Subject: Water-cooled torch neck for our cobot welding cells

Hello,

We sell welding cobots to steel fabricators and need a rigid MIG/MAG torch neck, bent 45 degrees and water-cooled. Our customers run long seams in thick plate, and the necks they use now overheat or pass welding current into the robot. We expect to take 500 a year.

It must carry 500 A under CO2 without pause, with 1.2 mm solid wire and 25 l/min of gas. The cooler gives 1.25 l/min at up to 5 bar. No welding current may reach the robot.

The nozzle's face should lie at least 190 mm ahead of our torch holder and 90 mm below its axis. The front 100 mm has to enter a 30 mm gap. Keep the whole neck within 400 mm long and 150 mm high, and under 1.2 kg.

The holder clamps a 35 h8 barrel over 50 mm and stops it against a 37 mm shoulder. A 3 mm pin enters from the side, 41 mm behind the shoulder.

Our hose package is fixed. Water supply and gas come in 5 x 8 mm hoses. The power cable also takes the water back, and ends in a male M10 x 1 with a 90 degree cone nose. The wire conduit is 11 mm across and ends in a hollow M8 x 1 stud, 5 mm long. The package's cover grips with two 6 mm jaws, 29 mm apart.

The cobot stops at 150 N when the nozzle is hit from below or from the side. The hoses can drag with 100 N. Operators change wear parts at the robot, amid spatter, and must not have to re-teach the program afterwards.

This is a mid-priced product. We have turning, milling, tube bending, presses, joining and finishing, and the usual suppliers of castings, mouldings, ceramics, seals and springs.

Kind regards

The designer's answer:

**What heat, current and knocks ask for**

At 500 A and about 39 V the arc takes 19.5 kW. If a twentieth of that reaches the neck, it must shed about 1 kW. Water at 1.25 l/min carries 87 W per kelvin, so it warms by some 11 K. That is easy, provided the water gets close to the tip.

The worst knock is 150 N at the nozzle's face, 167 mm ahead of the body and 102 mm below its axis. From the side it gives 150 x 0.167 = 25 N m of bending and 150 x 0.102 = 15 N m of twist. From the rear, the hoses drag with 100 N on a part that is live.

**Four services inside a 19 mm neck**

Current, water both ways, gas and wire must all reach the front. One way is a conductor with a water tube on each side. Two 4.4 mm tubes beside a 12.7 mm conductor are 21.5 mm wide, and about 26 mm with insulation and a steel shell. A nozzle that screws on over that, with 7 mm of seat and wall, is 33 mm across and misses the 30 mm gap.

I nest the tubes instead. The conductor is a 12.7 mm copper tube with two flats, 9.6 mm apart. A thin copper jacket closes tightly over it, and each flat leaves a channel of 9 mm². Water runs forward along one flat, round a 4 mm ring chamber behind the head, and back along the other. At 1.25 l/min it moves at 2.4 m/s. Gas flows in the conductor's 7.1 mm bore, round the 4.6 mm liner. A PTFE sleeve and a 19.05 mm stainless tube complete the nest.

Conductor and jacket together give 95 mm² of copper. Over 280 mm that is about 0.05 mΩ, or 13 W at 500 A.

**One bend for the whole nest**

Tubes that are bent first no longer slide into one another. A machined elbow would allow straight tubes, but it adds brazed seams in the water path and a corner for the wire. So the tubes are nested straight and bent together; they fill one another and keep their section. The flats lie at the sides of the bend, where the channels stay open.

The bend's radius is 80 mm. At 150 mm the neck would be about 400 mm long and 151 mm high, past the limit. At 40 mm the outer tube's skin would stretch by 24% (9.5/40) instead of 12%, and the liner would run tighter.

**Keeping current out of the robot**

The core is live, and 0.9 mm of PTFE separates it from the steel tube. If the body were metal to metal with that tube, one damaged sleeve would put the robot on the welding circuit. I add a second barrier: a phenolic bush between tube and barrel. Its 10 mm flange separates the barrel from the steel front cap, which is brazed to the tube.

Barrel and end ring are bonded to the bush and locked by three set screws, which stand in shallow seats and leave 1.35 mm of phenolic under them. The 15 N m of twist puts about 0.3 MPa on the bond.

A phenolic dust guard fills the space between the ring and the live block. It is bonded to ring and tube, and sealed to the block with silicone. At 44 mm across it stands out past both, so that dust must cross 16 mm of surface to join them. Flush with the ring, it would leave only about 10 mm.

Barrel and ring are anodised 6061. In steel they would weigh about 0.2 kg more, which takes up all the slack in the mass limit.

**Strength of the shell**

The outer tube carries the knock. From the cap rearward it is turned to 18.5 mm over a 16.25 mm bore, with a modulus of 252 mm³. There the 25 N m gives 100 MPa, and with the twist 113 MPa. At the barrel's front the moment is 30 N m, and the tube alone would see 131 MPa. Annealed 304 yields at about 205 MPa.

The jaws of the hose package's cover sit in two grooves in the rear block. The hose drag goes from there through the core into a second phenolic bush, bonded over 30 mm inside the tube's rear end. A straight 100 N pull puts less than 0.1 MPa on that bond.

**The hot end**

The contact tip screws into a holder and the holder into the copper head, each against a flat shoulder that carries current and heat. The head's rear faces the water.

A push-on nozzle is quicker to change, but a spring sets its place. I use M22 x 1.5 with a shoulder: the nozzle returns to the same place, and 22 mm of thread takes its heat. The price is about 15 turns.

The nozzle must be insulated yet cooled. An alumina tube lies between its brass seat and the jacket, bedded in heat-conducting silicone. At 1 W/mK, the outer 0.25 mm of silicone costs about 20 K per 100 W.

Gas leaves the holder by six 2 mm holes and spreads through a bought ceramic distributor, which also guards the holder from spatter. The liner is bare steel, since it ends in the hot holder.

**Joining four lines at the rear**

A brass block, 25 mm long, takes both copper tubes in front and the hose package behind. Its passages are drilled from outside and shut with four brazed plugs. At 500 a year, milling and drilling need no pattern or mould.

The conductor's end stands 0.5 mm proud in the gas gallery, so the seam between water and gas can be fed and seen from the rear. Only after the pressure test does a soft-soldered bush close the gallery.

The power fitting is a 12.7 mm hexagon with a flat facing the wire's axis, 12 mm above its own. The 11 mm conduit then passes over it.

**Making and assembling it**

The round pieces are turned from bar or tube. The order follows the heat:

1. Braze the head to the conductor. Slide on the jacket, press it tight and braze it to the head.
2. Braze the small fittings to the block, with the power fitting held in a jig, then the block to the core with a filler that melts at 655 °C, below the first one's 700 °C.
3. Test the water ways at 7.5 bar and solder in the bush.
4. Braze cap and nozzle seat to the straight outer tube, then fit bush, barrel, ring, screws and dust guard.
5. Bond the rear insulator on the core, lay silicone on the guard's rear face, slide the shell over, fill with silicone the 0.6 mm slit that the guard's bore leaves above the block, push in the sleeve, bend, and true the tool point in a jig.

No polymer is near a braze. In service the nozzle comes off by hand, then the tip with an 8 mm spanner. The liner comes out at the rear.

**Check against the brief**

- 500 A without pause: to be tested. The tip is estimated at 250 °C, where pure copper slowly softens, so tip and holder must be CuCrZr; the model still has plain copper. Their thread life needs watching.
- Water, 1.25 l/min at 5 bar: the two channels should cost about 0.3 bar. Flow to be tested.
- Gas, 25 l/min: to be tested. A little escapes backward through the liner's coils.
- 1.2 mm wire: it has a 2 mm liner and a 1.4 mm bore in the tip; feeding round the bend to be tested.
- Robot isolated: two barriers between core and barrel. Left bare, the weak spots would be the body's rear face, with about 2.5 mm of surface between tube and ring, and the open 10.5 mm between the live block and the ring; spatter and grinding dust would gather there and could put the robot on the welding circuit. The dust guard covers both. A thick coat of dust on the guard could still conduct, so it is wiped, with the power source off, whenever wear parts are changed. To be tested.
- Reach: met, 220 mm ahead of the holder and 102 mm below its axis, against 190 and 90 mm.
- 30 mm gap: met, 26 mm.
- Length and height: met, 350 x 130 mm against 400 x 150 mm.
- Mass under 1.2 kg: met, estimated at about 1.0 kg.
- 150 N knock: met, about 130 MPa in the tube against a yield of 205 MPa.
- 100 N drag: not shown. Sideways at the block's rear face it gives 18 MPa in the copper core and about 2.5 MPa at the bond's end. At the power fitting's end it would give 39 MPa in the core, and annealed copper yields at 33 to 70 MPa. The buyer must say where the hoses leave the cover; if it is that far back, the block needs its own support on the shell.
- Holder: the 52 mm seat is 34.98 mm across, within 35 h8, and ends on a 45 degree shoulder, with a reamed hole on each side, 41 mm behind the shoulder's foot. A holder with a chamfered edge would stop further forward, and its pin would miss the hole. The buyer has yet to confirm a sharp edge; otherwise the shoulder must be turned square.
- Hose package: threads, cone seat and hoses fit. The conduit clears the hexagon by only 0.15 mm, as much as the play in the power tube's sockets, so the fitting is brazed in a jig. The grooves for the cover's 6 mm jaws are 6.2 mm wide; at 6 mm they would leave no play, and the cover might jam and fail to take the hoses' pull. Both to be tested.
- Wear parts without re-teaching: shoulders set nozzle, holder and tip; repeatability to be tested.
- Mid price: not costed; the cost at 500 a year, with scrap, has to be worked out before release. The bent nest cannot be taken apart, so a leak inside it scraps the neck.

design.py (build123d, millimetres) builds the pieces and their assembly, and ends with product, the parts list, where each made piece names the folder of its shop programs. Its other words: bodies: what moves as one, the first standing still; joins: how the copies of a body hold; joints: a tree, each at 0 in the pose drawn; after: joints that move first; flexible: thin and springy; cables: drawn only; order: each copy with the way it comes from, and how far; show: about six seconds of the product at work; stands: false if it is held, hung or bolted down; mounted: what a wall, door or bench holds; set: formed after fitting; comes_out: pulls right out; prop: only held or worked on; part_of: the larger machine; in_place: wound, tied or threaded where it sits; yearly: how many are made in a year; spec: the ratings, loads, sizes and flows of such a product; tools: tool points with their payload. Part 1 of 2:

FILE: design.py
"""Water-cooled MIG/MAG torch neck for a welding cobot: 45 degrees, 500 A.

Current: power fitting, power tube, block, conductor and jacket, head, tip holder, contact tip.
Water:   near nipple, block, near flat of the conductor, ring chamber at the head, far flat, block, power tube.
Gas:     far nipple, gallery in the block, gap round the liner, tip holder, distributor, nozzle.
Wire:    liner nipple, liner, contact tip.
Heat:    from the tip through holder and head, and from the nozzle through seat and ceramic, into the water.
Loads:   from the hoses through block, core and rear insulator, and from the nozzle through its seat, into the outer tube and the barrel.
"""

import math

from build123d import *


# ---- Centre line. x runs back from the body's front face; a "station" runs back from the nozzle's face.
BEND_ANGLE = 45
BEND_RADIUS = 80
REAR_STRAIGHT = 32.5  # body's front face to the bend
FRONT_STRAIGHT = 110.5  # bend to the nozzle's face
STICK_OUT = 15  # nozzle's face to the tool point

# ---- Fits and edges
EDGE = 0.3
LEAD_IN = 0.5
BRAZE_PLAY = 0.1  # on the diameter of every brazed or bonded socket
SLIP_PLAY = 0.2  # on the diameter of what is pushed in by hand
PILOT_PLAY = 0.06  # on the diameter of a centring spigot
FINE_PITCH = 1
RELIEF_WIDTH = 2
FUNNEL = 60  # included angle of every cone that wire, liner or the liner's O-ring slides into
TAP_LEAD = 1.5  # pitches of drilled hole beyond a thread
OVERRUN = 1  # of a drilled hole, past its pin or past the middle of the hole that it meets

# ---- The nested tubes of the neck; they fill one another, and so keep their section in the bend
OUTER_D = 19.05  # 3/4 inch tube
OUTER_WALL, OUTER_SEAT_D = 1.4, 18.5  # turned down inside the body; the front cap stops on the step
SLEEVE_D, SLEEVE_BORE = 16, 14.2
JACKET_STOCK_D, JACKET_STOCK_WALL, JACKET_EDGE = 14.287, 0.6, 0.2  # 9/16 inch tube; the radial press thickens its wall and leaves its length
CONDUCTOR_D, CONDUCTOR_WALL = 12.7, 2.8  # 1/2 inch tube
CONDUCTOR_FLATS = 9.6  # each flat leaves a water channel of 9 mm2 under the jacket
CONDUCTOR_SPIGOT_D, RING_CHAMBER = 9.4, 4  # the water turns round the spigot, behind the head
CONDUCTOR_MOUTH_D, CONDUCTOR_MOUTH = 9.5, 3  # the gas enters here, round the conduit bush's nose
LINER_D, LINER_BORE = 4.6, 2  # for wire of 1.0 to 1.2; bare steel, since it ends in the hot tip holder
LINER_GAP = 1  # behind the contact tip; the liner is trimmed in place, and may be 1 longer or 3 shorter
WIRE_D, WIRE_LENGTH = 1.2, 100
OUTER_BORE = OUTER_D - 2 * OUTER_WALL
CONDUCTOR_BORE = CONDUCTOR_D - 2 * CONDUCTOR_WALL
JACKET_STOCK_BORE = JACKET_STOCK_D - 2 * JACKET_STOCK_WALL
JACKET_D = round(math.sqrt(CONDUCTOR_D**2 + JACKET_STOCK_D**2 - JACKET_STOCK_BORE**2), 2)  # tight on the conductor, so that no water slips from one channel to the other
CONDUCTOR_SOCKET = CONDUCTOR_D + BRAZE_PLAY
JACKET_SOCKET = JACKET_D + BRAZE_PLAY
OUTER_SOCKET = OUTER_D + BRAZE_PLAY
OUTER_SEAT_SOCKET = OUTER_SEAT_D + BRAZE_PLAY

# ---- Gas nozzle
NOZZLE_LENGTH = 76
NOZZLE_FACE_D, NOZZLE_D, NOZZLE_GRIP_D = 20, 25, 26
NOZZLE_TAPER, NOZZLE_GRIP_FROM = 23, 49
NOZZLE_GROOVE_FROM, NOZZLE_GROOVE_D = 47.4, 24.4  # a shallow vee before the grip
KNURL_FROM, KNURL_TO, KNURL_DEPTH, KNURL_TEETH = 59, 67, 0.3, 80  # DIN 82 RAA 1.0
NOZZLE_MOUTH, NOZZLE_THROAT, NOZZLE_THROAT_FROM = 16, 17.5, 12
NOZZLE_BORE, NOZZLE_FLARE_FROM, NOZZLE_FLARE_TO, NOZZLE_CORE_FROM = 19, 13.5, 21, 41
NOZZLE_THREAD, NOZZLE_PITCH, NOZZLE_THREAD_FROM, NOZZLE_THREAD_TO = 22, 1.5, 48.5, 71  # M22 x 1.5
NOZZLE_RELIEF_D, NOZZLE_RELIEF_WIDTH = 22.3, 2.5
NOZZLE_SEAL_BORE = 22.5
NOZZLE_CORE = NOZZLE_THREAD - NOZZLE_PITCH

# ---- Nozzle seat with its collar, and the alumina tube that insulates and cools it
COLLAR_LENGTH, COLLAR_CONE, COLLAR_END_D = 12.5, 7, 21.5
SEAT_SPIGOT, SEAT_THREAD_LENGTH = 27, 22.5
SEAT_GROOVE_D = 20.1  # thread relief and groove of the O-ring
SEAT_SOCKET_DEPTH = 11
CERAMIC_D, CERAMIC_BORE, CERAMIC_LENGTH, CERAMIC_PROUD = 17, 14.2, 25, 3
CERAMIC_BED = 0.25  # of heat-conducting silicone, a side; it yields as the brass grows
HEAD_SEAL_BORE, HEAD_SEAL_ROOM = 16.3, 2.2  # the cone before this bore leads the O-ring in and stops the ceramic
SEAT_BORE = CERAMIC_D + 2 * CERAMIC_BED
SEAT_LENGTH = SEAT_SPIGOT + COLLAR_LENGTH

# ---- Contact tip, M8 x 30; 3 N m
TIP_RECESS = 1
TIP_LENGTH, TIP_BODY, TIP_D = 30, 20, 10
TIP_NOSE_D, TIP_NOSE = 6, 9
TIP_THREAD, TIP_PITCH, TIP_RELIEF_D, TIP_TAP_DRILL = 8, 1.25, 6.3, 6.8
TIP_BORE, TIP_FUNNEL_D = 1.4, 4.4  # drawn into the stock, with no step from funnel to nose
TIP_FLATS, TIP_FLATS_TO = 8, 15  # for an 8 mm spanner

# ---- Tip holder; 4 N m
HOLDER_D, HOLDER_BODY, HOLDER_LENGTH = 13, 21, 30
HOLDER_COLLAR_D, HOLDER_COLLAR = 14.2, 11  # keeps the gas distributor on when nozzle and tip are off
HOLDER_THREAD, HOLDER_RELIEF_D = 10, 8.6  # M10 x 1; the relief has a round root
HOLDER_TAP_DEPTH, HOLDER_DRILL_DEPTH = 12, 14
LINER_GUIDE_D, LINER_GUIDE_TO = 5, 16.8  # the liner passes through, up to the tip's funnel
GAS_BORE, HOLDER_MOUTH = 6, 7.6  # round the liner
HOLDER_FLATS, HOLDER_FLATS_TO = 12, 5  # for a 12 mm spanner
GAS_HOLES, GAS_HOLE_D, HOLDER_HOLES_AT = 6, 2, 18.7

# ---- Ceramic gas distributor; its nose guards the tip holder from spatter, and its rear covers the front insulator
DISTRIBUTOR_D, DISTRIBUTOR_BORE, DISTRIBUTOR_LENGTH = 20.2, 14.5, 22
DISTRIBUTOR_NOSE_D, DISTRIBUTOR_FLANGE, DISTRIBUTOR_HOLES_AT = 17, 5, 13
DISTRIBUTOR_RIB_D, DISTRIBUTOR_RIB = 13.3, 4  # behind the tip holder's collar
DISTRIBUTOR_FLOAT = 1  # between collar and nozzle seat, so that nothing clamps it

# ---- Head; the jacket closes the ring chamber round its waist. It is no wider than the jacket, so the insulators slide on over it.
HEAD_FLANGE, HEAD_LAND_TO, HEAD_WAIST_D, HEAD_LENGTH = 3, 10.5, 11.6, 17.5
HEAD_TAP_DEPTH, HEAD_SOCKET_DEPTH = 10.5, 4
HEAD_BORE = 7.4  # wider than the conductor's, so that a new liner meets no ledge
HEAD_LAND_D = CONDUCTOR_D - BRAZE_PLAY
HEAD_SOCKET = CONDUCTOR_SPIGOT_D + BRAZE_PLAY
CONDUCTOR_SPIGOT = HEAD_SOCKET_DEPTH + RING_CHAMBER

# ---- Body
BODY_D = 37
CAP_LENGTH, CAP_NOSE_D, CAP_NOSE = 24.5, 32, 6.5
CAP_LAP, CAP_SKIRT_BORE = 11, 33.5  # behind its brazed lap, the cap is a skirt over the body insulator's spigot
FLANGE_LENGTH = 10  # of the body insulator: the black ring
CLAMP_D = 35  # seat for the torch holder, 35 h8
CLAMP_UNDER, ANODISE_GROWTH = 0.03, 0.01  # the anodised seat lies in the middle of h8
BARREL_LENGTH, BARREL_SHOULDER, BARREL_STEP = 51.5, 17, 1
RING_LENGTH, RING_HOLES_AT = 18.5, 7.5
BODY_BORE = 23
REGISTER_D, REGISTER_LENGTH, REGISTER_PLAY = 28, 3, 0.04  # centres the end ring on the barrel; anodising takes half the play
SCREW_D, SCREW_PITCH, SCREW_LENGTH, SCREW_KEY = 5, 0.8, 6, 2.5  # M5 set screws, sunk below the clamp seat
SCREW_MOUTH, BARREL_SCREW_X = 7, 65
SCREW_SEAT_D, SCREW_SEAT_DEPTH = 5.5, 0.8  # in the body insulator
INDEX_HOLE_D = 3  # reamed H7 for the torch holder's pin, which sets the plane of the bend
INDEX_HOLE_DEPTH = 4
DOWEL_D, DOWEL_LENGTH, DOWEL_CIRCLE = 4, 12, 26
DOWEL_PRESS = 0.03
DOWEL_HOLE_DEPTH = DOWEL_LENGTH / 2 + OVERRUN
CLAMP_TURNED_D = CLAMP_D - CLAMP_UNDER

# ---- Rear insulator: a bush that fixes the live core in the outer tube, under the clamp seat. Its flange lies inside the dust guard.
OUTER_PROUD, REAR_FLANGE, JACKET_PROUD = 4, 3.5, 3  # what outer tube, flange and jacket each show behind the body
REAR_FLANGE_D = 17.5
REAR_SHANK = 30  # bonded inside and outside
REAR_SOCKET, REAR_SOCKET_DEPTH = 16.5, REAR_SHANK + LEAD_IN  # bored in the outer tube, for the shank
REAR_LUG_Y = 6  # beyond this, on the far side, the flange runs on to the block and sets the core's place

# ---- Dust guard: fills the space between end ring and live block, and stands out past both
GUARD_D = 44  # its length has a minus tolerance only, so that the rear insulator still sets the core's place; silicone fills what is left, and the slit of 0.6 where the bore rises above the block's top

# ---- Connection block; heights are from the body's axis
BLOCK_LENGTH = 25
BLOCK_WIDTH = 34
BLOCK_TOP, BLOCK_SIDE_TOP, BLOCK_SIDE_BOTTOM, BLOCK_KNEE, BLOCK_BOTTOM = 8.7, 3.7, -11, -15, -18.5
BLOCK_TOP_WIDTH, BLOCK_KNEE_WIDTH, BLOCK_BOTTOM_WIDTH = 26.8, 28, 12
GROOVE_FROM, GROOVE_WIDTH = 7, 6.2  # for the 6 mm jaws of the hose assembly's cover, which takes the hoses' pull and shields the live block and the soft stubs behind it
GROOVE_DEPTH = 2.5
BLOCK_JACKET_DEPTH = 3.5  # this seam is fed from the front
GALLERY_D, GALLERY_FROM, SEAM_PROUD = 14, 13, 0.5  # the conductor's end stands in the gas gallery, where its seam is fed and seen from the rear
PASSAGE_D, PASSAGE_INSET = 4.4, 0.7  # a passage lies inboard of its nipple, but within the nipple's socket
WATER_PORT_X, GAS_PORT_X, RISER_Y, BLOCK_FLATS_DEPTH = 6, 15.8, 7.9, 7.7
CROSS_HOLE_X, CROSS_HOLE_Z = 4, -11
PLUG_D, PLUG_LENGTH, SIDE_PLUG_DEPTH = 5, 3, 5
FITTING_SOCKET_DEPTH = 4

# ---- Conduit bush: shuts the gas gallery once the water ways are tested, flush with the block's rear face
BUSH_D, BUSH_LAP, BUSH_LENGTH = 15, 6.5, 13
BUSH_NOSE_D, BUSH_ROOT_D, LINER_SEAL_BORE = 7.6, 10, 5.8
PORT_THREAD, PORT_TAP_DEPTH = 8, 6  # M8 x 1 for the wire conduit, whose end may be 11 across; 2 N m
CONDUIT_STUD = 5  # the conduit's hollow stud goes in so far, and then seats on the liner nipple
PORT_TAP_DRILL = PORT_THREAD - FINE_PITCH
PORT_DRILL_DEPTH = PORT_TAP_DEPTH + TAP_LEAD * FINE_PITCH

# ---- Hose nipples, for hose of 5 x 8, which passes beside the power fitting
NIPPLE_Z, NIPPLE_PROUD, NIPPLE_D = -9, 22.5, 6
NIPPLE_Y, NIPPLE_BORE = 12, 3.6  # water on the near side, gas on the far side
BARBS, BARB_FROM, BARB_PITCH, BARB_D, BARB_ROOT_D = 4, 8, 2, 6.3, 5.7
NIPPLE_NOSE, NIPPLE_NOSE_D = 4, 4.6
NIPPLE_LENGTH = FITTING_SOCKET_DEPTH + NIPPLE_PROUD

# ---- Power tube and its fitting: current in, water out. The cable goes on before hoses and conduit, at 5 N m against a spanner on the hexagon.
POWER_Z, POWER_D, POWER_PROUD = -12, 6.35, 23.5  # 1/4 inch tube
POWER_BORE, POWER_SOCKET = 4, 6.5
FITTING_FLATS, FITTING_LENGTH = 12.7, 12.5  # 1/2 inch hexagon; a flat faces the wire's axis, so that the conduit passes straight over it
FITTING_THREAD, FITTING_TAP_DEPTH, FITTING_TUBE_DEPTH = 10, 6, 3.5  # M10 x 1
FITTING_SEAT_D, FITTING_SEAT_ANGLE = 6, 90  # the water-cooled cable's nose seals and makes contact in this cone
POWER_LENGTH = FITTING_SOCKET_DEPTH + POWER_PROUD + FITTING_TUBE_DEPTH

# ---- Liner nipple: crimping sleeve, O-ring between two lips, a coned flange that the conduit's stud holds down, and a stem that lies in the stud.
# With the tip holder off, the liner stands 10 out of the head; pushed flush there, it brings the stem as far out of the block, for the fingers.
CRIMP_LENGTH, LINER_LIP = 4, 1
LINER_GROOVE_D, LINER_GROOVE = 4.2, 1.3
LINER_NIPPLE_LENGTH, WIRE_WAY, LINER_FUNNEL_D = 16.5, 1.8, 3.8
CRIMP_D = LINER_SEAL_BORE - SLIP_PLAY
LINER_FLANGE_D = PORT_TAP_DRILL - SLIP_PLAY
LINER_GROOVE_FROM = CRIMP_LENGTH + LINER_LIP

# ---- FKM O-rings: bore, cord; each is squeezed by about a fifth
NOZZLE_SEAL, HEAD_SEAL, LINER_SEAL = (20, 1.5), (13.5, 1.5), (4, 1)

# ---- Stations of the front pieces' front faces
TIP_AT = TIP_RECESS
HOLDER_AT = TIP_AT + TIP_BODY
HEAD_AT = HOLDER_AT + HOLDER_BODY
SEAT_AT = NOZZLE_LENGTH - SEAT_SPIGOT
DISTRIBUTOR_AT = SEAT_AT - DISTRIBUTOR_FLOAT - DISTRIBUTOR_LENGTH
CERAMIC_AT = SEAT_AT - CERAMIC_PROUD
HEAD_SEAL_AT = CERAMIC_AT + CERAMIC_LENGTH
OUTER_AT = SEAT_AT + SEAT_LENGTH - SEAT_SOCKET_DEPTH
SLEEVE_AT = HEAD_SEAL_AT + HEAD_SEAL_ROOM
JACKET_AT = HEAD_AT + HEAD_FLANGE
CONDUCTOR_AT = HEAD_AT + HEAD_LENGTH - HEAD_SOCKET_DEPTH
LINER_AT = TIP_AT + TIP_LENGTH + LINER_GAP

# ---- x of the rear pieces' front faces, and of the tubes' rear ends
INSULATOR_X = CAP_LAP + SLIP_PLAY
BARREL_X = CAP_LENGTH + FLANGE_LENGTH
RING_X = BARREL_X + BARREL_LENGTH
BODY_END = RING_X + RING_LENGTH
OUTER_END = BODY_END + OUTER_PROUD
SLEEVE_END = OUTER_END - REAR_SHANK
BLOCK_X = OUTER_END + REAR_FLANGE + JACKET_PROUD
BLOCK_END = BLOCK_X + BLOCK_LENGTH
JACKET_END = BLOCK_X + BLOCK_JACKET_DEPTH
CONDUCTOR_END = BLOCK_X + GALLERY_FROM + SEAM_PROUD
FLATS_END = BLOCK_X + BLOCK_FLATS_DEPTH
LINER_NIPPLE_X = BLOCK_END - LINER_NIPPLE_LENGTH
LINER_END = LINER_NIPPLE_X + CRIMP_LENGTH
FITTING_X = BLOCK_END + POWER_PROUD

SIN, COS = math.sin(math.radians(BEND_ANGLE)), math.cos(math.radians(BEND_ANGLE))
AXIS_HEIGHT = BEND_RADIUS * (1 - COS) + (FRONT_STRAIGHT - EDGE) * SIN + NOZZLE_FACE_D / 2 * COS  # the nozzle's rim is the lowest point


def cone(large, small, angle=118):
    """Length of a drill's cone between two diameters."""
    return (large - small) / 2 / math.tan(math.radians(angle / 2))


# ---- Profiles of the turned pieces: (diameter, distance from the front face). Threads stand at their major diameter.
NOZZLE_GROOVE = [
    (NOZZLE_D, NOZZLE_GROOVE_FROM), (NOZZLE_GROOVE_D, NOZZLE_GRIP_FROM - cone(NOZZLE_GRIP_D, NOZZLE_GROOVE_D, 90)), (NOZZLE_GRIP_D, NOZZLE_GRIP_FROM)]
NOZZLE_OUTSIDE = [
    (NOZZLE_FACE_D - 2 * EDGE, 0), (NOZZLE_FACE_D, EDGE), (NOZZLE_D, NOZZLE_TAPER), *NOZZLE_GROOVE,
    (NOZZLE_GRIP_D, NOZZLE_LENGTH - EDGE), (NOZZLE_GRIP_D - 2 * EDGE, NOZZLE_LENGTH)]
NOZZLE_INSIDE = [
    (NOZZLE_MOUTH + 2 * EDGE, 0), (NOZZLE_MOUTH, EDGE), (NOZZLE_MOUTH, NOZZLE_THROAT_FROM - cone(NOZZLE_THROAT, NOZZLE_MOUTH, 140)),
    (NOZZLE_THROAT, NOZZLE_THROAT_FROM), (NOZZLE_THROAT, NOZZLE_FLARE_FROM), (NOZZLE_BORE, NOZZLE_FLARE_TO),
    (NOZZLE_BORE, NOZZLE_CORE_FROM), (NOZZLE_CORE, NOZZLE_CORE_FROM),
    (NOZZLE_CORE, NOZZLE_THREAD_FROM - NOZZLE_RELIEF_WIDTH), (NOZZLE_RELIEF_D, NOZZLE_THREAD_FROM - NOZZLE_RELIEF_WIDTH),
    (NOZZLE_RELIEF_D, NOZZLE_THREAD_FROM), (NOZZLE_THREAD, NOZZLE_THREAD_FROM), (NOZZLE_THREAD, NOZZLE_THREAD_TO),
    (NOZZLE_SEAL_BORE, NOZZLE_THREAD_TO), (NOZZLE_SEAL_BORE, NOZZLE_LENGTH - 2 * LEAD_IN), (NOZZLE_SEAL_BORE + 2 * EDGE, NOZZLE_LENGTH)]

SEAT_PILOT_D = NOZZLE_SEAL_BORE - PILOT_PLAY
SEAT_OUTSIDE = [
    (SEAT_GROOVE_D, 0), (NOZZLE_THREAD, cone(NOZZLE_THREAD, SEAT_GROOVE_D, 90)), (NOZZLE_THREAD, SEAT_THREAD_LENGTH),
    (SEAT_GROOVE_D, SEAT_THREAD_LENGTH), (SEAT_GROOVE_D, SEAT_THREAD_LENGTH + NOZZLE_RELIEF_WIDTH),
    (SEAT_PILOT_D, SEAT_THREAD_LENGTH + NOZZLE_RELIEF_WIDTH), (SEAT_PILOT_D, SEAT_SPIGOT), (NOZZLE_GRIP_D, SEAT_SPIGOT),
    (NOZZLE_GRIP_D, SEAT_LENGTH - COLLAR_CONE), (COLLAR_END_D, SEAT_LENGTH)]
CERAMIC_STOP = CERAMIC_LENGTH - CERAMIC_PROUD - LEAD_IN - CERAMIC_BED
SEAT_INSIDE = [
    (SEAT_BORE + 2 * EDGE, 0), (SEAT_BORE, EDGE), (SEAT_BORE, CERAMIC_STOP), (HEAD_SEAL_BORE, CERAMIC_STOP + cone(SEAT_BORE, HEAD_SEAL_BORE, 90)),
    (HEAD_SEAL_BORE, SEAT_LENGTH - SEAT_SOCKET_DEPTH), (OUTER_SOCKET, SEAT_LENGTH - SEAT_SOCKET_DEPTH), (OUTER_SOCKET, SEAT_LENGTH - EDGE),
    (OUTER_SOCKET + 2 * EDGE, SEAT_LENGTH)]

TIP_OUTSIDE = [
    (TIP_NOSE_D - 2 * LEAD_IN, 0), (TIP_NOSE_D, LEAD_IN), (TIP_D, TIP_NOSE), (TIP_D, TIP_BODY), (TIP_RELIEF_D, TIP_BODY),
    (TIP_RELIEF_D, TIP_BODY + RELIEF_WIDTH), (TIP_THREAD, TIP_BODY + RELIEF_WIDTH),
    (TIP_THREAD, TIP_LENGTH - (TIP_THREAD - TIP_RELIEF_D) / 2), (TIP_RELIEF_D, TIP_LENGTH)]
TIP_INSIDE = [(TIP_BORE, 0), (TIP_BORE, TIP_LENGTH - cone(TIP_FUNNEL_D, TIP_BORE, FUNNEL)), (TIP_FUNNEL_D, TIP_LENGTH)]

HOLDER_OUTSIDE = [
    (HOLDER_COLLAR_D - 2 * LEAD_IN, 0), (HOLDER_COLLAR_D, LEAD_IN), (HOLDER_COLLAR_D, HOLDER_COLLAR), (HOLDER_D, HOLDER_COLLAR), (HOLDER_D, HOLDER_BODY),
    (HOLDER_THREAD, HOLDER_BODY), (HOLDER_THREAD, HOLDER_LENGTH - cone(HOLDER_THREAD, HOLDER_RELIEF_D, 90)), (HOLDER_RELIEF_D, HOLDER_LENGTH)]
HOLDER_INSIDE = [
    (TIP_THREAD, 0), (TIP_THREAD, HOLDER_TAP_DEPTH), (TIP_TAP_DRILL, HOLDER_TAP_DEPTH), (TIP_TAP_DRILL, HOLDER_DRILL_DEPTH),
    (LINER_GUIDE_D, HOLDER_DRILL_DEPTH + cone(TIP_TAP_DRILL, LINER_GUIDE_D, 140)), (LINER_GUIDE_D, LINER_GUIDE_TO),
    (GAS_BORE, LINER_GUIDE_TO + cone(GAS_BORE, LINER_GUIDE_D, FUNNEL)), (GAS_BORE, HOLDER_LENGTH - cone(HOLDER_MOUTH, GAS_BORE, FUNNEL)), (HOLDER_MOUTH, HOLDER_LENGTH)]

DISTRIBUTOR_RIB_FROM = HOLDER_AT + HOLDER_COLLAR - DISTRIBUTOR_AT
DISTRIBUTOR_OUTSIDE = [
    (DISTRIBUTOR_NOSE_D - 2 * LEAD_IN, 0), (DISTRIBUTOR_NOSE_D, LEAD_IN), (DISTRIBUTOR_NOSE_D, DISTRIBUTOR_LENGTH - DISTRIBUTOR_FLANGE),
    (DISTRIBUTOR_D - 2 * LEAD_IN, DISTRIBUTOR_LENGTH - DISTRIBUTOR_FLANGE), (DISTRIBUTOR_D, DISTRIBUTOR_LENGTH - DISTRIBUTOR_FLANGE + LEAD_IN),
    (DISTRIBUTOR_D, DISTRIBUTOR_LENGTH)]
DISTRIBUTOR_INSIDE = [
    (DISTRIBUTOR_BORE + 2 * EDGE, 0), (DISTRIBUTOR_BORE, EDGE), (DISTRIBUTOR_BORE, DISTRIBUTOR_RIB_FROM), (DISTRIBUTOR_RIB_D, DISTRIBUTOR_RIB_FROM),
    (DISTRIBUTOR_RIB_D, DISTRIBUTOR_RIB_FROM + DISTRIBUTOR_RIB), (DISTRIBUTOR_BORE, DISTRIBUTOR_RIB_FROM + DISTRIBUTOR_RIB + LEAD_IN),
    (DISTRIBUTOR_BORE, DISTRIBUTOR_LENGTH - CERAMIC_PROUD), (SEAT_BORE, DISTRIBUTOR_LENGTH - CERAMIC_PROUD),
    (SEAT_BORE, DISTRIBUTOR_LENGTH - EDGE), (SEAT_BORE + 2 * EDGE, DISTRIBUTOR_LENGTH)]

HEAD_TAP_DRILL = HOLDER_THREAD - FINE_PITCH
HEAD_DRILL_DEPTH = HEAD_TAP_DEPTH + TAP_LEAD * FINE_PITCH
HEAD_OUTSIDE = [
    (JACKET_D - 2 * EDGE, 0), (JACKET_D, EDGE), (JACKET_D, HEAD_FLANGE), (HEAD_LAND_D, HEAD_FLANGE), (HEAD_LAND_D, HEAD_LAND_TO),
    (HEAD_WAIST_D, HEAD_LAND_TO + LEAD_IN), (HEAD_WAIST_D, HEAD_LENGTH - EDGE), (HEAD_WAIST_D - 2 * EDGE, HEAD_LENGTH)]
HEAD_INSIDE = [
    (HOLDER_THREAD, 0), (HOLDER_THREAD, HEAD_TAP_DEPTH), (HEAD_TAP_DRILL, HEAD_TAP_DEPTH), (HEAD_TAP_DRILL, HEAD_DRILL_DEPTH),
    (HEAD_BORE, HEAD_DRILL_DEPTH + cone(HEAD_TAP_DRILL, HEAD_BORE, 140)), (HEAD_BORE, HEAD_LENGTH - HEAD_SOCKET_DEPTH),
    (HEAD_SOCKET, HEAD_LENGTH - HEAD_SOCKET_DEPTH), (HEAD_SOCKET, HEAD_LENGTH - EDGE), (HEAD_SOCKET + 2 * EDGE, HEAD_LENGTH)]

CAP_OUTSIDE = [(CAP_NOSE_D, 0), (BODY_D, CAP_NOSE), (BODY_D, CAP_LENGTH - LEAD_IN), (BODY_D - 2 * LEAD_IN, CAP_LENGTH)]
CAP_INSIDE = [
    (OUTER_SEAT_SOCKET + 2 * LEAD_IN, 0), (OUTER_SEAT_SOCKET, LEAD_IN), (OUTER_SEAT_SOCKET, CAP_LAP), (CAP_SKIRT_BORE, CAP_LAP),
    (CAP_SKIRT_BORE, CAP_LENGTH - LEAD_IN), (CAP_SKIRT_BORE + 2 * LEAD_IN, CAP_LENGTH)]
# The outer tube's step, by x; it lies in the cap's lead-in
OUTER_STEP = [(OUTER_D, LEAD_IN - cone(OUTER_D, OUTER_SEAT_SOCKET, 90)), (OUTER_SEAT_D, LEAD_IN + BRAZE_PLAY / 2)]

INSULATOR_LENGTH = BODY_END - INSULATOR_X
INSULATOR_D = BODY_BORE - BRAZE_PLAY
INSULATOR_SPIGOT_D, INSULATOR_SPIGOT = CAP_SKIRT_BORE - BRAZE_PLAY, CAP_LENGTH - INSULATOR_X
INSULATOR_OUTSIDE = [
    (INSULATOR_SPIGOT_D - 2 * LEAD_IN, 0), (INSULATOR_SPIGOT_D, LEAD_IN), (INSULATOR_SPIGOT_D, INSULATOR_SPIGOT), (BODY_D, INSULATOR_SPIGOT),
    (BODY_D, INSULATOR_SPIGOT + FLANGE_LENGTH), (INSULATOR_D, INSULATOR_SPIGOT + FLANGE_LENGTH), (INSULATOR_D, INSULATOR_LENGTH - EDGE),
    (INSULATOR_D - 2 * EDGE, INSULATOR_LENGTH)]
INSULATOR_INSIDE = [
    (OUTER_SEAT_SOCKET + 2 * LEAD_IN, 0), (OUTER_SEAT_SOCKET, LEAD_IN), (OUTER_SEAT_SOCKET, INSULATOR_LENGTH - EDGE), (OUTER_SEAT_SOCKET + 2 * EDGE, INSULATOR_LENGTH)]

REGISTER_SPIGOT_D, REGISTER_END = REGISTER_D - REGISTER_PLAY, BARREL_LENGTH + REGISTER_LENGTH
BARREL_OUTSIDE = [
    (BODY_D - 2 * LEAD_IN, 0), (BODY_D, LEAD_IN), (BODY_D, BARREL_SHOULDER), (CLAMP_TURNED_D, BARREL_SHOULDER + BARREL_STEP), (CLAMP_TURNED_D, BARREL_LENGTH),
    (REGISTER_SPIGOT_D, BARREL_LENGTH), (REGISTER_SPIGOT_D, REGISTER_END - EDGE), (REGISTER_SPIGOT_D - 2 * EDGE, REGISTER_END)]
BARREL_INSIDE = [(BODY_BORE + 2 * LEAD_IN, 0), (BODY_BORE, LEAD_IN), (BODY_BORE, REGISTER_END - LEAD_IN), (BODY_BORE + 2 * LEAD_IN, REGISTER_END)]

RING_OUTSIDE = [(CLAMP_TURNED_D - 2 * EDGE, 0), (CLAMP_TURNED_D, EDGE), (CLAMP_TURNED_D, RING_LENGTH - LEAD_IN), (CLAMP_TURNED_D - 2 * LEAD_IN, RING_LENGTH)]
RING_INSIDE = [
    (REGISTER_D + 2 * LEAD_IN, 0), (REGISTER_D, LEAD_IN), (REGISTER_D, REGISTER_LENGTH + EDGE), (BODY_BORE + 2 * LEAD_IN, REGISTER_LENGTH + EDGE),
    (BODY_BORE, REGISTER_LENGTH + EDGE + LEAD_IN), (BODY_BORE, RING_LENGTH - EDGE), (BODY_BORE + 2 * EDGE, RING_LENGTH)]
# The set screws: x, and angle from the underside
SCREWS = [(BARREL_SCREW_X, 0), (RING_X + RING_HOLES_AT, 0), (RING_X + RING_HOLES_AT, 180)]

REAR_LENGTH, REAR_SHANK_D = REAR_SHANK + REAR_FLANGE + JACKET_PROUD, REAR_SOCKET - BRAZE_PLAY
REAR_OUTSIDE = [(REAR_SHANK_D - 2 * EDGE, 0), (REAR_SHANK_D, EDGE), (REAR_SHANK_D, REAR_SHANK), (REAR_FLANGE_D, REAR_SHANK), (REAR_FLANGE_D, REAR_LENGTH)]
REAR_INSIDE = [(JACKET_SOCKET, 0), (JACKET_SOCKET, REAR_LENGTH - LEAD_IN), (JACKET_SOCKET + 2 * LEAD_IN, REAR_LENGTH)]

GUARD_LENGTH = BLOCK_X - BODY_END
GUARD_OUTSIDE = [(GUARD_D - 2 * EDGE, 0), (GUARD_D, EDGE), (GUARD_D, GUARD_LENGTH - EDGE), (GUARD_D - 2 * EDGE, GUARD_LENGTH)]
GUARD_INSIDE = [(OUTER_SEAT_SOCKET, 0), (OUTER_SEAT_SOCKET, GUARD_LENGTH)]

BARB_STEPS = [FITTING_SOCKET_DEPTH + BARB_FROM + k * BARB_PITCH for k in range(BARBS)]
NIPPLE_OUTSIDE = [
    (NIPPLE_D - 2 * EDGE, 0), (NIPPLE_D, EDGE), (NIPPLE_D, BARB_STEPS[0]),
    *[point for z in BARB_STEPS for point in ((BARB_D, z), (BARB_D, z + LEAD_IN), (BARB_ROOT_D, z + BARB_PITCH - LEAD_IN), (BARB_ROOT_D, z + BARB_PITCH))],
    (BARB_D, BARB_STEPS[-1] + BARB_PITCH), (BARB_D, NIPPLE_LENGTH - NIPPLE_NOSE), (NIPPLE_NOSE_D, NIPPLE_LENGTH)]
NIPPLE_INSIDE = [(NIPPLE_BORE, 0), (NIPPLE_BORE, NIPPLE_LENGTH)]

POWER_OUTSIDE = [(POWER_D - 2 * EDGE, 0), (POWER_D, EDGE), (POWER_D, POWER_LENGTH - EDGE), (POWER_D - 2 * EDGE, POWER_LENGTH)]
POWER_INSIDE = [(POWER_BORE, 0), (POWER_BORE, POWER_LENGTH)]

FITTING_TAP_DRILL = FITTING_THREAD - FINE_PITCH
FITTING_FLOOR = FITTING_LENGTH - FITTING_TAP_DEPTH - TAP_LEAD * FINE_PITCH
FITTING_INSIDE = [
    (POWER_SOCKET + 2 * EDGE, 0), (POWER_SOCKET, EDGE), (POWER_SOCKET, FITTING_TUBE_DEPTH), (POWER_BORE, FITTING_TUBE_DEPTH),
    (POWER_BORE, FITTING_FLOOR - cone(FITTING_SEAT_D, POWER_BORE, FITTING_SEAT_ANGLE)), (FITTING_SEAT_D, FITTING_FLOOR), (FITTING_TAP_DRILL, FITTING_FLOOR),
    (FITTING_TAP_DRILL, FITTING_LENGTH - FITTING_TAP_DEPTH), (FITTING_THREAD, FITTING_LENGTH - FITTING_TAP_DEPTH), (FITTING_THREAD, FITTING_LENGTH)]

BUSH_OUTSIDE = [
    (BUSH_NOSE_D, 0), (BUSH_ROOT_D, BUSH_LENGTH - BUSH_LAP), (BUSH_D - 2 * EDGE, BUSH_LENGTH - BUSH_LAP), (BUSH_D, BUSH_LENGTH - BUSH_LAP + EDGE),
    (BUSH_D, BUSH_LENGTH - EDGE), (BUSH_D - 2 * EDGE, BUSH_LENGTH)]
BUSH_INSIDE = [
    (LINER_SEAL_BORE, 0), (LINER_SEAL_BORE, BUSH_LENGTH - PORT_DRILL_DEPTH - cone(PORT_TAP_DRILL, LINER_SEAL_BORE, FUNNEL)),
    (PORT_TAP_DRILL, BUSH_LENGTH - PORT_DRILL_DEPTH), (PORT_TAP_DRILL, BUSH_LENGTH - PORT_TAP_DEPTH), (PORT_THREAD, BUSH_LENGTH - PORT_TAP_DEPTH), (PORT_THREAD, BUSH_LENGTH)]

PLUG_OUTSIDE = [(PLUG_D - 2 * EDGE, 0), (PLUG_D, EDGE), (PLUG_D, PLUG_LENGTH)]

LINER_CONE_FROM = LINER_NIPPLE_LENGTH - PORT_DRILL_DEPTH - cone(PORT_TAP_DRILL, CRIMP_D, FUNNEL)
LINER_STEM_FROM = LINER_NIPPLE_LENGTH - CONDUIT_STUD
LINER_NIPPLE_OUTSIDE = [
    (CRIMP_D - EDGE, 0), (CRIMP_D, EDGE), (CRIMP_D, LINER_GROOVE_FROM), (LINER_GROOVE_D, LINER_GROOVE_FROM), (LINER_GROOVE_D, LINER_GROOVE_FROM + LINER_GROOVE),
    (CRIMP_D, LINER_GROOVE_FROM + LINER_GROOVE), (CRIMP_D, LINER_CONE_FROM), (LINER_FLANGE_D, LINER_CONE_FROM + cone(LINER_FLANGE_D, CRIMP_D, FUNNEL)),
    (LINER_FLANGE_D, LINER_STEM_FROM), (LINER_D, LINER_STEM_FROM), (LINER_D, LINER_NIPPLE_LENGTH - EDGE), (LINER_D - EDGE, LINER_NIPPLE_LENGTH)]
LINER_NIPPLE_INSIDE = [  # as it sits once crimped
    (LINER_D + EDGE, 0), (LINER_D, EDGE / 2), (LINER_D, CRIMP_LENGTH), (WIRE_WAY, CRIMP_LENGTH),
    (WIRE_WAY, LINER_NIPPLE_LENGTH - cone(LINER_FUNNEL_D, WIRE_WAY, FUNNEL)), (LINER_FUNNEL_D, LINER_NIPPLE_LENGTH)]

# ---- The block's section (y, z), and its drillings
BLOCK_SIDE = [
    (BLOCK_TOP_WIDTH / 2, BLOCK_TOP), (BLOCK_WIDTH / 2, BLOCK_SIDE_TOP), (BLOCK_WIDTH / 2, BLOCK_SIDE_BOTTOM),
    (BLOCK_KNEE_WIDTH / 2, BLOCK_KNEE), (BLOCK_BOTTOM_WIDTH / 2, BLOCK_BOTTOM)]
BLOCK_SECTION = BLOCK_SIDE + [(-y, z) for y, z in reversed(BLOCK_SIDE)]
GROOVE_FLOOR = BLOCK_WIDTH / 2 - GROOVE_DEPTH
PLUG_SOCKET = PLUG_D + BRAZE_PLAY
NIPPLE_SOCKET = NIPPLE_D + BRAZE_PLAY
BUSH_SOCKET = BUSH_D + BRAZE_PLAY
# From the rear face: y and z of the socket, its size, y of the passage behind it, x that the passage reaches
REAR_PORTS = {
    "water in": (-NIPPLE_Y, NIPPLE_Z, NIPPLE_SOCKET, PASSAGE_INSET - NIPPLE_Y, WATER_PORT_X - OVERRUN),
    "gas": (NIPPLE_Y, NIPPLE_Z, NIPPLE_SOCKET, NIPPLE_Y - PASSAGE_INSET, GAS_PORT_X - OVERRUN),
    "water out": (0, POWER_Z, POWER_SOCKET, 0, CROSS_HOLE_X - OVERRUN)}
# From the top, past the side of the main bore: x, y, z that the passage reaches
RISERS = {
    "water in": (WATER_PORT_X, -RISER_Y, NIPPLE_Z - OVERRUN),
    "gas": (GAS_PORT_X, RISER_Y, NIPPLE_Z - OVERRUN),
    "water out": (WATER_PORT_X, RISER_Y, CROSS_HOLE_Z - OVERRUN)}


def centre_line(station):
    """The point (x, z) of the nozzle's axis at a station, from the middle of the body's front face."""
    run = FRONT_STRAIGHT - station
    return -REAR_STRAIGHT - BEND_RADIUS * SIN - run * COS, -BEND_RADIUS * (1 - COS) - run * SIN


def neck_path(station, end, bent=True):
    """The neck's centre line, from x = end forward to a station; or the same length, before it is bent."""
    with BuildLine(Plane.XZ) as path:
        if bent:
            Line((end, 0), (-REAR_STRAIGHT, 0))
            CenterArc((-REAR_STRAIGHT, -BEND_RADIUS), BEND_RADIUS, 90, BEND_ANGLE)
            Line(centre_line(FRONT_STRAIGHT), centre_line(station))
        else:
            Line((end, 0), (station - FRONT_STRAIGHT - BEND_RADIUS * math.radians(BEND_ANGLE) - REAR_STRAIGHT, 0))
    return path.wire()


def annulus(d, bore, x):
    """A tube's section across the body's axis."""
    with BuildSketch(Plane.YZ.offset(x)) as ring:
        Circle(d / 2)
        Circle(bore / 2, mode=Mode.SUBTRACT)
    return ring.sketch


def half_section(profile):
    """The face between a profile and the z axis."""
    with BuildSketch(Plane.XZ) as section:
        with BuildLine():
            Polyline((0, profile[0][1]), *[(d / 2, z) for d, z in profile], (0, profile[-1][1]), close=True)
        make_face()
    return section.sketch


def radial(r, angle, z):
    """A plane that faces outward at a radius, an angle about z and a height."""
    way = Vector(1, 0, 0).rotate(Axis.Z, angle)
    return Plane(way * r + Vector(0, 0, z), x_dir=(0, 0, 1), z_dir=way)


def drilling(d, depth, lead_in=0):
    """A drilled blind hole, from z = 0 down to its full depth, with the drill's point."""
    with BuildPart() as hole:
        Cylinder(d / 2, depth, align=(Align.CENTER, Align.CENTER, Align.MAX))
        with Locations((0, 0, -depth)):
            Cone(0, d / 2, cone(d, 0), align=(Align.CENTER, Align.CENTER, Align.MAX))
        if lead_in:
            Cone(d / 2, d / 2 + lead_in, lead_in, align=(Align.CENTER, Align.CENTER, Align.MAX))
    return hole.part


def rims(tube, *diameters):
    """The edges of a tube's ends that have one of these diameters."""
    return [edge for end in tube.faces().filter_by(GeomType.PLANE) for edge in end.edges() if any(abs(edge.radius - d / 2) < 0.01 for d in diameters)]


def make_outer_tube(bent=True):
    with BuildPart() as tube:
        sweep(annulus(OUTER_D, OUTER_BORE, OUTER_END), neck_path(OUTER_AT, OUTER_END, bent))
        with BuildSketch(Plane.XZ):
            with BuildLine():
                Polyline(*[(x, d / 2) for d, x in OUTER_STEP], (OUTER_END, OUTER_SEAT_D / 2), (OUTER_END, OUTER_D), (OUTER_STEP[0][1], OUTER_D), close=True)
            make_face()
        revolve(axis=Axis.X, mode=Mode.SUBTRACT)
        chamfer(rims(tube, OUTER_D, OUTER_SEAT_D, OUTER_BORE), EDGE)
        with Locations(Plane.YZ.offset(OUTER_END)):
            CounterSinkHole(REAR_SOCKET / 2, REAR_SOCKET / 2 + EDGE, REAR_SOCKET_DEPTH, 90)
    return tube.part


def make_insulating_sleeve():
    with BuildPart() as sleeve:
        sweep(annulus(SLEEVE_D, SLEEVE_BORE, SLEEVE_END), neck_path(SLEEVE_AT, SLEEVE_END))
    return sleeve.part


def make_water_jacket(bent=True):
    """Pressed on the conductor and bent."""
    d, bore = (JACKET_D, CONDUCTOR_D) if bent else (JACKET_STOCK_D, JACKET_STOCK_BORE)
    with BuildPart() as jacket:
        sweep(annulus(d, bore, JACKET_END), neck_path(JACKET_AT, JACKET_END, bent))
        chamfer(rims(jacket, d), JACKET_EDGE)
    return jacket.part


def make_conductor(bent=True):
    """The flats lie on the sides of the bend, where the channels stay open. They run out into the ring chamber; the rear end stays round to seal in the block."""
    path = neck_path(CONDUCTOR_AT + CONDUCTOR_SPIGOT, CONDUCTOR_END, bent)
    with BuildPart() as conductor:
        sweep(annulus(CONDUCTOR_D, CONDUCTOR_BORE, CONDUCTOR_END), path)
        with BuildSketch(Plane(path @ 1, z_dir=path % 1)):
            Circle(CONDUCTOR_SPIGOT_D / 2)
            Circle(CONDUCTOR_BORE / 2, mode=Mode.SUBTRACT)
        extrude(amount=CONDUCTOR_SPIGOT)
        chamfer([*rims(conductor, CONDUCTOR_D), min(rims(conductor, CONDUCTOR_SPIGOT_D), key=lambda rim: rim.arc_center.X)], EDGE)
        with BuildSketch(Plane.YZ.offset(FLATS_END)):
            with Locations((CONDUCTOR_FLATS, 0), (-CONDUCTOR_FLATS, 0)):
                Rectangle(CONDUCTOR_FLATS, CONDUCTOR_D)
        sweep(path=neck_path(HEAD_AT, FLATS_END, bent), mode=Mode.SUBTRACT)
        with Locations(Plane.YZ.offset(CONDUCTOR_END)):
            add(drilling(CONDUCTOR_MOUTH_D, CONDUCTOR_MOUTH), mode=Mode.SUBTRACT)
    return conductor.part


def make_liner():
    with BuildPart() as liner:
        sweep(annulus(LINER_D, LINER_BORE, LINER_END), neck_path(LINER_AT, LINER_END))
    return liner.part


def make_gas_nozzle():
    with BuildPart() as nozzle:
        revolve(half_section(NOZZLE_OUTSIDE), Axis.Z)
        revolve(half_section(NOZZLE_INSIDE), Axis.Z, mode=Mode.SUBTRACT)
        with BuildSketch(Plane.XY.offset(KNURL_FROM)):
            with PolarLocations(NOZZLE_GRIP_D / 2, KNURL_TEETH):
                RegularPolygon(KNURL_DEPTH, 4)
        extrude(amount=KNURL_TO - KNURL_FROM, mode=Mode.SUBTRACT)
    return nozzle.part


def make_nozzle_seat():
    with BuildPart() as seat:
        revolve(half_section(SEAT_OUTSIDE), Axis.Z)
        revolve(half_section(SEAT_INSIDE), Axis.Z, mode=Mode.SUBTRACT)
    return seat.part


def make_contact_tip():
    with BuildPart() as tip:
        revolve(half_section(TIP_OUTSIDE), Axis.Z)
        revolve(half_section(TIP_INSIDE), Axis.Z, mode=Mode.SUBTRACT)
        with BuildSketch():
            with Locations((0, TIP_FLATS), (0, -TIP_FLATS)):
                Rectangle(TIP_D, TIP_FLATS)
        extrude(amount=TIP_FLATS_TO, mode=Mode.SUBTRACT)
    return tip.part


def make_tip_holder():
    with BuildPart() as holder:
        revolve(half_section(HOLDER_OUTSIDE), Axis.Z)
        revolve(half_section(HOLDER_INSIDE), Axis.Z, mode=Mode.SUBTRACT)
        with BuildSketch(Plane.XZ):
            with Locations((HOLDER_RELIEF_D / 2 + RELIEF_WIDTH, HOLDER_BODY + RELIEF_WIDTH / 2)):
                SlotOverall(2 * RELIEF_WIDTH, RELIEF_WIDTH)
        revolve(axis=Axis.Z, mode=Mode.SUBTRACT)
        with BuildSketch():
            with Locations((0, HOLDER_FLATS), (0, -HOLDER_FLATS)):
                Rectangle(HOLDER_COLLAR_D, HOLDER_FLATS)
        extrude(amount=HOLDER_FLATS_TO, mode=Mode.SUBTRACT)
        with Locations(*[radial(HOLDER_D / 2, k * 360 / GAS_HOLES, HOLDER_HOLES_AT) for k in range(GAS_HOLES)]):
            Hole(GAS_HOLE_D / 2, HOLDER_D / 2 - GAS_HOLE_D)
    return holder.part


def make_gas_distributor():
    with BuildPart() as distributor:
        revolve(half_section(DISTRIBUTOR_OUTSIDE), Axis.Z)
        revolve(half_section(DISTRIBUTOR_INSIDE), Axis.Z, mode=Mode.SUBTRACT)
        with Locations(*[radial(DISTRIBUTOR_NOSE_D / 2, k * 360 / GAS_HOLES, DISTRIBUTOR_HOLES_AT) for k in range(GAS_HOLES)]):
            Hole(GAS_HOLE_D / 2, GAS_HOLE_D)
    return distributor.part


def make_head():
    with BuildPart() as head:
        revolve(half_section(HEAD_OUTSIDE), Axis.Z)
        revolve(half_section(HEAD_INSIDE), Axis.Z, mode=Mode.SUBTRACT)
    return head.part


def make_front_insulator():
    with BuildPart() as insulator:
        with BuildSketch():
            Circle(CERAMIC_D / 2)
            Circle(CERAMIC_BORE / 2, mode=Mode.SUBTRACT)
        extrude(amount=CERAMIC_LENGTH)
        chamfer(rims(insulator, CERAMIC_D), LEAD_IN)
        chamfer(rims(insulator, CERAMIC_BORE), EDGE)
    return insulator.part


def make_front_cap():
    with BuildPart() as cap:
        revolve(half_section(CAP_OUTSIDE), Axis.Z)
        revolve(half_section(CAP_INSIDE), Axis.Z, mode=Mode.SUBTRACT)
        with Locations((0, 0, CAP_LAP)), PolarLocations(DOWEL_CIRCLE / 2, 2):
            add(drilling(DOWEL_D - DOWEL_PRESS, DOWEL_HOLE_DEPTH, EDGE), mode=Mode.SUBTRACT)
    return cap.part


def make_body_insulator():
    """Keeps the barrel, and with it the robot, apart from the neck. Its flange is the black ring; +x is the underside."""
    with BuildPart() as insulator:
        revolve(half_section(INSULATOR_OUTSIDE), Axis.Z)
        revolve(half_section(INSULATOR_INSIDE), Axis.Z, mode=Mode.SUBTRACT)
        with Locations(Plane.XY.reverse()), PolarLocations(DOWEL_CIRCLE / 2, 2):
            add(drilling(DOWEL_D + BRAZE_PLAY, DOWEL_HOLE_DEPTH, EDGE), mode=Mode.SUBTRACT)
        with Locations(*[radial(INSULATOR_D / 2, angle, x - INSULATOR_X) for x, angle in SCREWS]):
            Hole(SCREW_SEAT_D / 2, SCREW_SEAT_DEPTH)
    return insulator.part


def make_barrel():
    with BuildPart() as barrel:
        revolve(half_section(BARREL_OUTSIDE), Axis.Z)
        revolve(half_section(BARREL_INSIDE), Axis.Z, mode=Mode.SUBTRACT)
        with Locations(radial(CLAMP_D / 2, 0, BARREL_SCREW_X - BARREL_X)):
            CounterSinkHole(SCREW_D / 2, SCREW_MOUTH / 2, CLAMP_D / 4, 90)
    return barrel.part


def make_end_ring():
    with BuildPart() as ring:
        revolve(half_section(RING_OUTSIDE), Axis.Z)
        revolve(half_section(RING_INSIDE), Axis.Z, mode=Mode.SUBTRACT)
        with Locations(*[radial(CLAMP_D / 2, angle, RING_HOLES_AT) for angle in (0, 180)]):
            CounterSinkHole(SCREW_D / 2, SCREW_MOUTH / 2, CLAMP_D / 4, 90)
        with Locations(*[radial(CLAMP_D / 2, angle, RING_HOLES_AT) for angle in (90, 270)]):
            add(drilling(INDEX_HOLE_D + ANODISE_GROWTH, INDEX_HOLE_DEPTH, EDGE), mode=Mode.SUBTRACT)
    return ring.part

def make_rear_insulator():
    with BuildPart() as insulator:
        revolve(half_section(REAR_OUTSIDE), Axis.Z)
        revolve(half_section(REAR_INSIDE), Axis.Z, mode=Mode.SUBTRACT)
        with BuildSketch(Plane.XY.offset(REAR_LENGTH)):
            with Locations((0, REAR_LUG_Y)):
                Rectangle(REAR_FLANGE_D, REAR_FLANGE_D, align=(Align.CENTER, Align.MAX))
        extrude(amount=-JACKET_PROUD, mode=Mode.SUBTRACT)
    return insulator.part


def make_dust_guard():
    with BuildPart() as guard:
        revolve(half_section(GUARD_OUTSIDE), Axis.Z)
        revolve(half_section(GUARD_INSIDE), Axis.Z, mode=Mode.SUBTRACT)
    return guard.part


def make_connection_block():
    """x runs back from the front face, along the body's axis."""
    with BuildPart() as block:
        with BuildSketch(Plane.YZ):
            Polygon(*reversed(BLOCK_SECTION), align=None)
        extrude(amount=BLOCK_LENGTH)
        with Locations(*[(GROOVE_FROM + GROOVE_WIDTH / 2, side * BLOCK_WIDTH / 2, 0) for side in (1, -1)]):
            Box(GROOVE_WIDTH, 2 * GROOVE_DEPTH, 2 * BLOCK_WIDTH, mode=Mode.SUBTRACT)
        # From the front, the sockets of jacket and conductor
        with Locations(Plane.YZ.reverse()):
            Hole(CONDUCTOR_SOCKET / 2, BLOCK_LENGTH)
            CounterSinkHole(JACKET_SOCKET / 2, JACKET_SOCKET / 2 + EDGE, BLOCK_JACKET_DEPTH, 90)
        # From the rear, the gas gallery and the socket of the conduit bush
        rear = Plane.YZ.offset(BLOCK_LENGTH)
        with Locations(rear):
            Hole(GALLERY_D / 2, BLOCK_LENGTH - GALLERY_FROM)
            CounterSinkHole(BUSH_SOCKET / 2, BUSH_SOCKET / 2 + EDGE, BUSH_LAP, 90)
        for y, z, socket, passage_y, reach in REAR_PORTS.values():
            with Locations(rear), Locations((y, z)):
                CounterSinkHole(socket / 2, socket / 2 + EDGE, FITTING_SOCKET_DEPTH, 90)
            with Locations(rear), Locations((passage_y, z)):
                add(drilling(PASSAGE_D, BLOCK_LENGTH - reach), mode=Mode.SUBTRACT)
        for x, y, reach in RISERS.values():
            with Locations((x, y, BLOCK_TOP)):
                Hole(PLUG_SOCKET / 2, PLUG_LENGTH)
                add(drilling(PASSAGE_D, BLOCK_TOP - reach), mode=Mode.SUBTRACT)
        # From the far side, the cross hole that joins the return's riser to the power tube
        with Locations(Plane((CROSS_HOLE_X, BLOCK_WIDTH / 2, CROSS_HOLE_Z), z_dir=(0, 1, 0))):
            Hole(PLUG_SOCKET / 2, SIDE_PLUG_DEPTH)
            add(drilling(PASSAGE_D, BLOCK_WIDTH / 2), mode=Mode.SUBTRACT)
    return block.part


def make_conduit_bush():
    with BuildPart() as bush:
        revolve(half_section(BUSH_OUTSIDE), Axis.Z)
        revolve(half_section(BUSH_INSIDE), Axis.Z, mode=Mode.SUBTRACT)
    return bush.part


def make_plug():
    with BuildPart() as plug:
        revolve(half_section(PLUG_OUTSIDE), Axis.Z)
    return plug.part


def make_hose_nipple():
    with BuildPart() as nipple:
        revolve(half_section(NIPPLE_OUTSIDE), Axis.Z)
        revolve(half_section(NIPPLE_INSIDE), Axis.Z, mode=Mode.SUBTRACT)
    return nipple.part


def make_power_tube():
    with BuildPart() as tube:
        revolve(half_section(POWER_OUTSIDE), Axis.Z)
        revolve(half_section(POWER_INSIDE), Axis.Z, mode=Mode.SUBTRACT)
    return tube.part


def make_power_fitting():
    with BuildPart() as fitting:
        with BuildSketch():
            RegularPolygon(FITTING_FLATS / 2, 6, major_radius=False)
        extrude(amount=FITTING_LENGTH)
        revolve(half_section(FITTING_INSIDE), Axis.Z, mode=Mode.SUBTRACT)
    return fitting.part


def make_liner_nipple():
    with BuildPart() as nipple:
        revolve(half_section(LINER_NIPPLE_OUTSIDE), Axis.Z)
        revolve(half_section(LINER_NIPPLE_INSIDE), Axis.Z, mode=Mode.SUBTRACT)
    return nipple.part


def make_set_screw():
    """ISO 4026, flat point."""
    nose, socket = 0.1 * SCREW_LENGTH, 0.39 * SCREW_LENGTH
    with BuildPart() as screw:
        revolve(half_section([(SCREW_D - 2 * nose, -SCREW_LENGTH), (SCREW_D, nose - SCREW_LENGTH), (SCREW_D, 0)]), Axis.Z)
        with BuildSketch():
            RegularPolygon(SCREW_KEY / 2, 6, major_radius=False)
        extrude(amount=-socket, mode=Mode.SUBTRACT)
    return screw.part


def make_dowel():
    """ISO 2338."""
    with BuildPart() as dowel:
        Cylinder(DOWEL_D / 2, DOWEL_LENGTH, align=(Align.CENTER, Align.CENTER, Align.MIN))
        chamfer(dowel.edges().filter_by(GeomType.CIRCLE), DOWEL_D / 10)
    return dowel.part


def make_o_ring(bore, cord):
    with BuildPart() as ring:
        Torus((bore + cord) / 2, cord / 2)
    return ring.part


def make_welding_wire():
    """The straight end of the wire that the feeder pushes through the torch."""
    with BuildPart() as wire:
        Cylinder(WIRE_D / 2, WIRE_LENGTH, align=(Align.CENTER, Align.CENTER, Align.MIN))
    return wire.part


def point(station):
    """A point of the nozzle's axis in the product."""
    x, z = centre_line(station)
    return [x, 0, AXIS_HEIGHT + z]


def on_nozzle(station):
    return Location(point(station), (0, 90 - BEND_ANGLE, 0))


def on_body(x, y=0, z=0):
    return Location((x, y, AXIS_HEIGHT + z), (0, 90, 0))


NECK = Location((0, 0, AXIS_HEIGHT))

if __name__ == "__main__":
    plug, nipple, dowel, set_screw = make_plug(), make_hose_nipple(), make_dowel(), make_set_screw()
    screw_top = INSULATOR_D / 2 - SCREW_SEAT_DEPTH + SCREW_LENGTH
    assembly = Compound(children=[
        NECK * make_outer_tube(),  # Outer tube-1
        NECK * make_insulating_sleeve(),  # Insulating sleeve-1
        NECK * make_water_jacket(),  # Water jacket-1
        NECK * make_conductor(),  # Conductor-1
        NECK * make_liner(),  # Liner-1
        on_nozzle(0) * make_gas_nozzle(),  # Gas nozzle-1
        on_nozzle(SEAT_AT) * make_nozzle_seat(),  # Nozzle seat-1
        on_nozzle(SEAT_AT + SEAT_THREAD_LENGTH + NOZZLE_RELIEF_WIDTH / 2) * make_o_ring(*NOZZLE_SEAL),  # Nozzle seal-1
        on_nozzle(TIP_AT) * make_contact_tip(),  # Contact tip-1
        on_nozzle(HOLDER_AT) * make_tip_holder(),  # Tip holder-1
        on_nozzle(DISTRIBUTOR_AT) * make_gas_distributor(),  # Gas distributor-1
        on_nozzle(HEAD_AT) * make_head(),  # Head-1
        on_nozzle(CERAMIC_AT) * make_front_insulator(),  # Front insulator-1
        on_nozzle(HEAD_SEAL_AT + HEAD_SEAL_ROOM / 2) * make_o_ring(*HEAD_SEAL),  # Head seal-1
        on_nozzle(TIP_AT) * make_welding_wire(),  # Welding wire-1
        on_body(0) * make_front_cap(),  # Front cap-1
        *[on_body(CAP_LAP - DOWEL_LENGTH / 2, 0, side * DOWEL_CIRCLE / 2) * dowel for side in (1, -1)],  # Dowel
        on_body(INSULATOR_X) * make_body_insulator(),  # Body insulator-1
        on_body(BARREL_X) * make_barrel(),  # Barrel-1
        on_body(RING_X) * make_end_ring(),  # End ring-1
        *[on_body(0) * radial(screw_top, angle, x).location * set_screw for x, angle in SCREWS],  # Set screw
        on_body(SLEEVE_END) * make_rear_insulator(),  # Rear insulator-1
        on_body(BODY_END) * make_dust_guard(),  # Dust guard-1
        Location((BLOCK_X, 0, AXIS_HEIGHT)) * make_connection_block(),  # Connection block-1
        *[Location((BLOCK_X + x, y, AXIS_HEIGHT + BLOCK_TOP - PLUG_LENGTH)) * plug for x, y, _ in RISERS.values()],  # Plug
        Location((BLOCK_X + CROSS_HOLE_X, BLOCK_WIDTH / 2 - SIDE_PLUG_DEPTH, AXIS_HEIGHT + CROSS_HOLE_Z), (-90, 0, 0)) * plug,  # Plug-4
        *[on_body(BLOCK_END - FITTING_SOCKET_DEPTH, side * NIPPLE_Y, NIPPLE_Z) * nipple for side in (-1, 1)],  # Hose nipple
        on_body(BLOCK_END - FITTING_SOCKET_DEPTH, 0, POWER_Z) * make_power_tube(),  # Power tube-1
        on_body(FITTING_X, 0, POWER_Z) * Rotation(0, 0, 90) * make_power_fitting(),  # Power fitting-1
        on_body(BLOCK_END - BUSH_LENGTH) * make_conduit_bush(),  # Conduit bush-1
        on_body(LINER_NIPPLE_X) * make_liner_nipple(),  # Liner nipple-1
        on_body(LINER_NIPPLE_X + LINER_GROOVE_FROM + LINER_GROOVE / 2) * make_o_ring(*LINER_SEAL),  # Liner seal-1
    ])

FORWARD, REARWARD, UP, DOWN = [-COS, 0, -SIN], [1, 0, 0], [0, 0, 1], [0, 0, -1]
NOZZLE_OFF = 360 * (NOZZLE_LENGTH + STICK_OUT) / NOZZLE_PITCH  # clear of the tip
TIP_OFF = 360 * (TIP_LENGTH - TIP_BODY + RELIEF_WIDTH) / TIP_PITCH
NIPPLE_MOUTH = BLOCK_END + NIPPLE_PROUD - 1
PLUGS = [f"Plug-{k + 1}" for k in range(len(RISERS) + 1)]
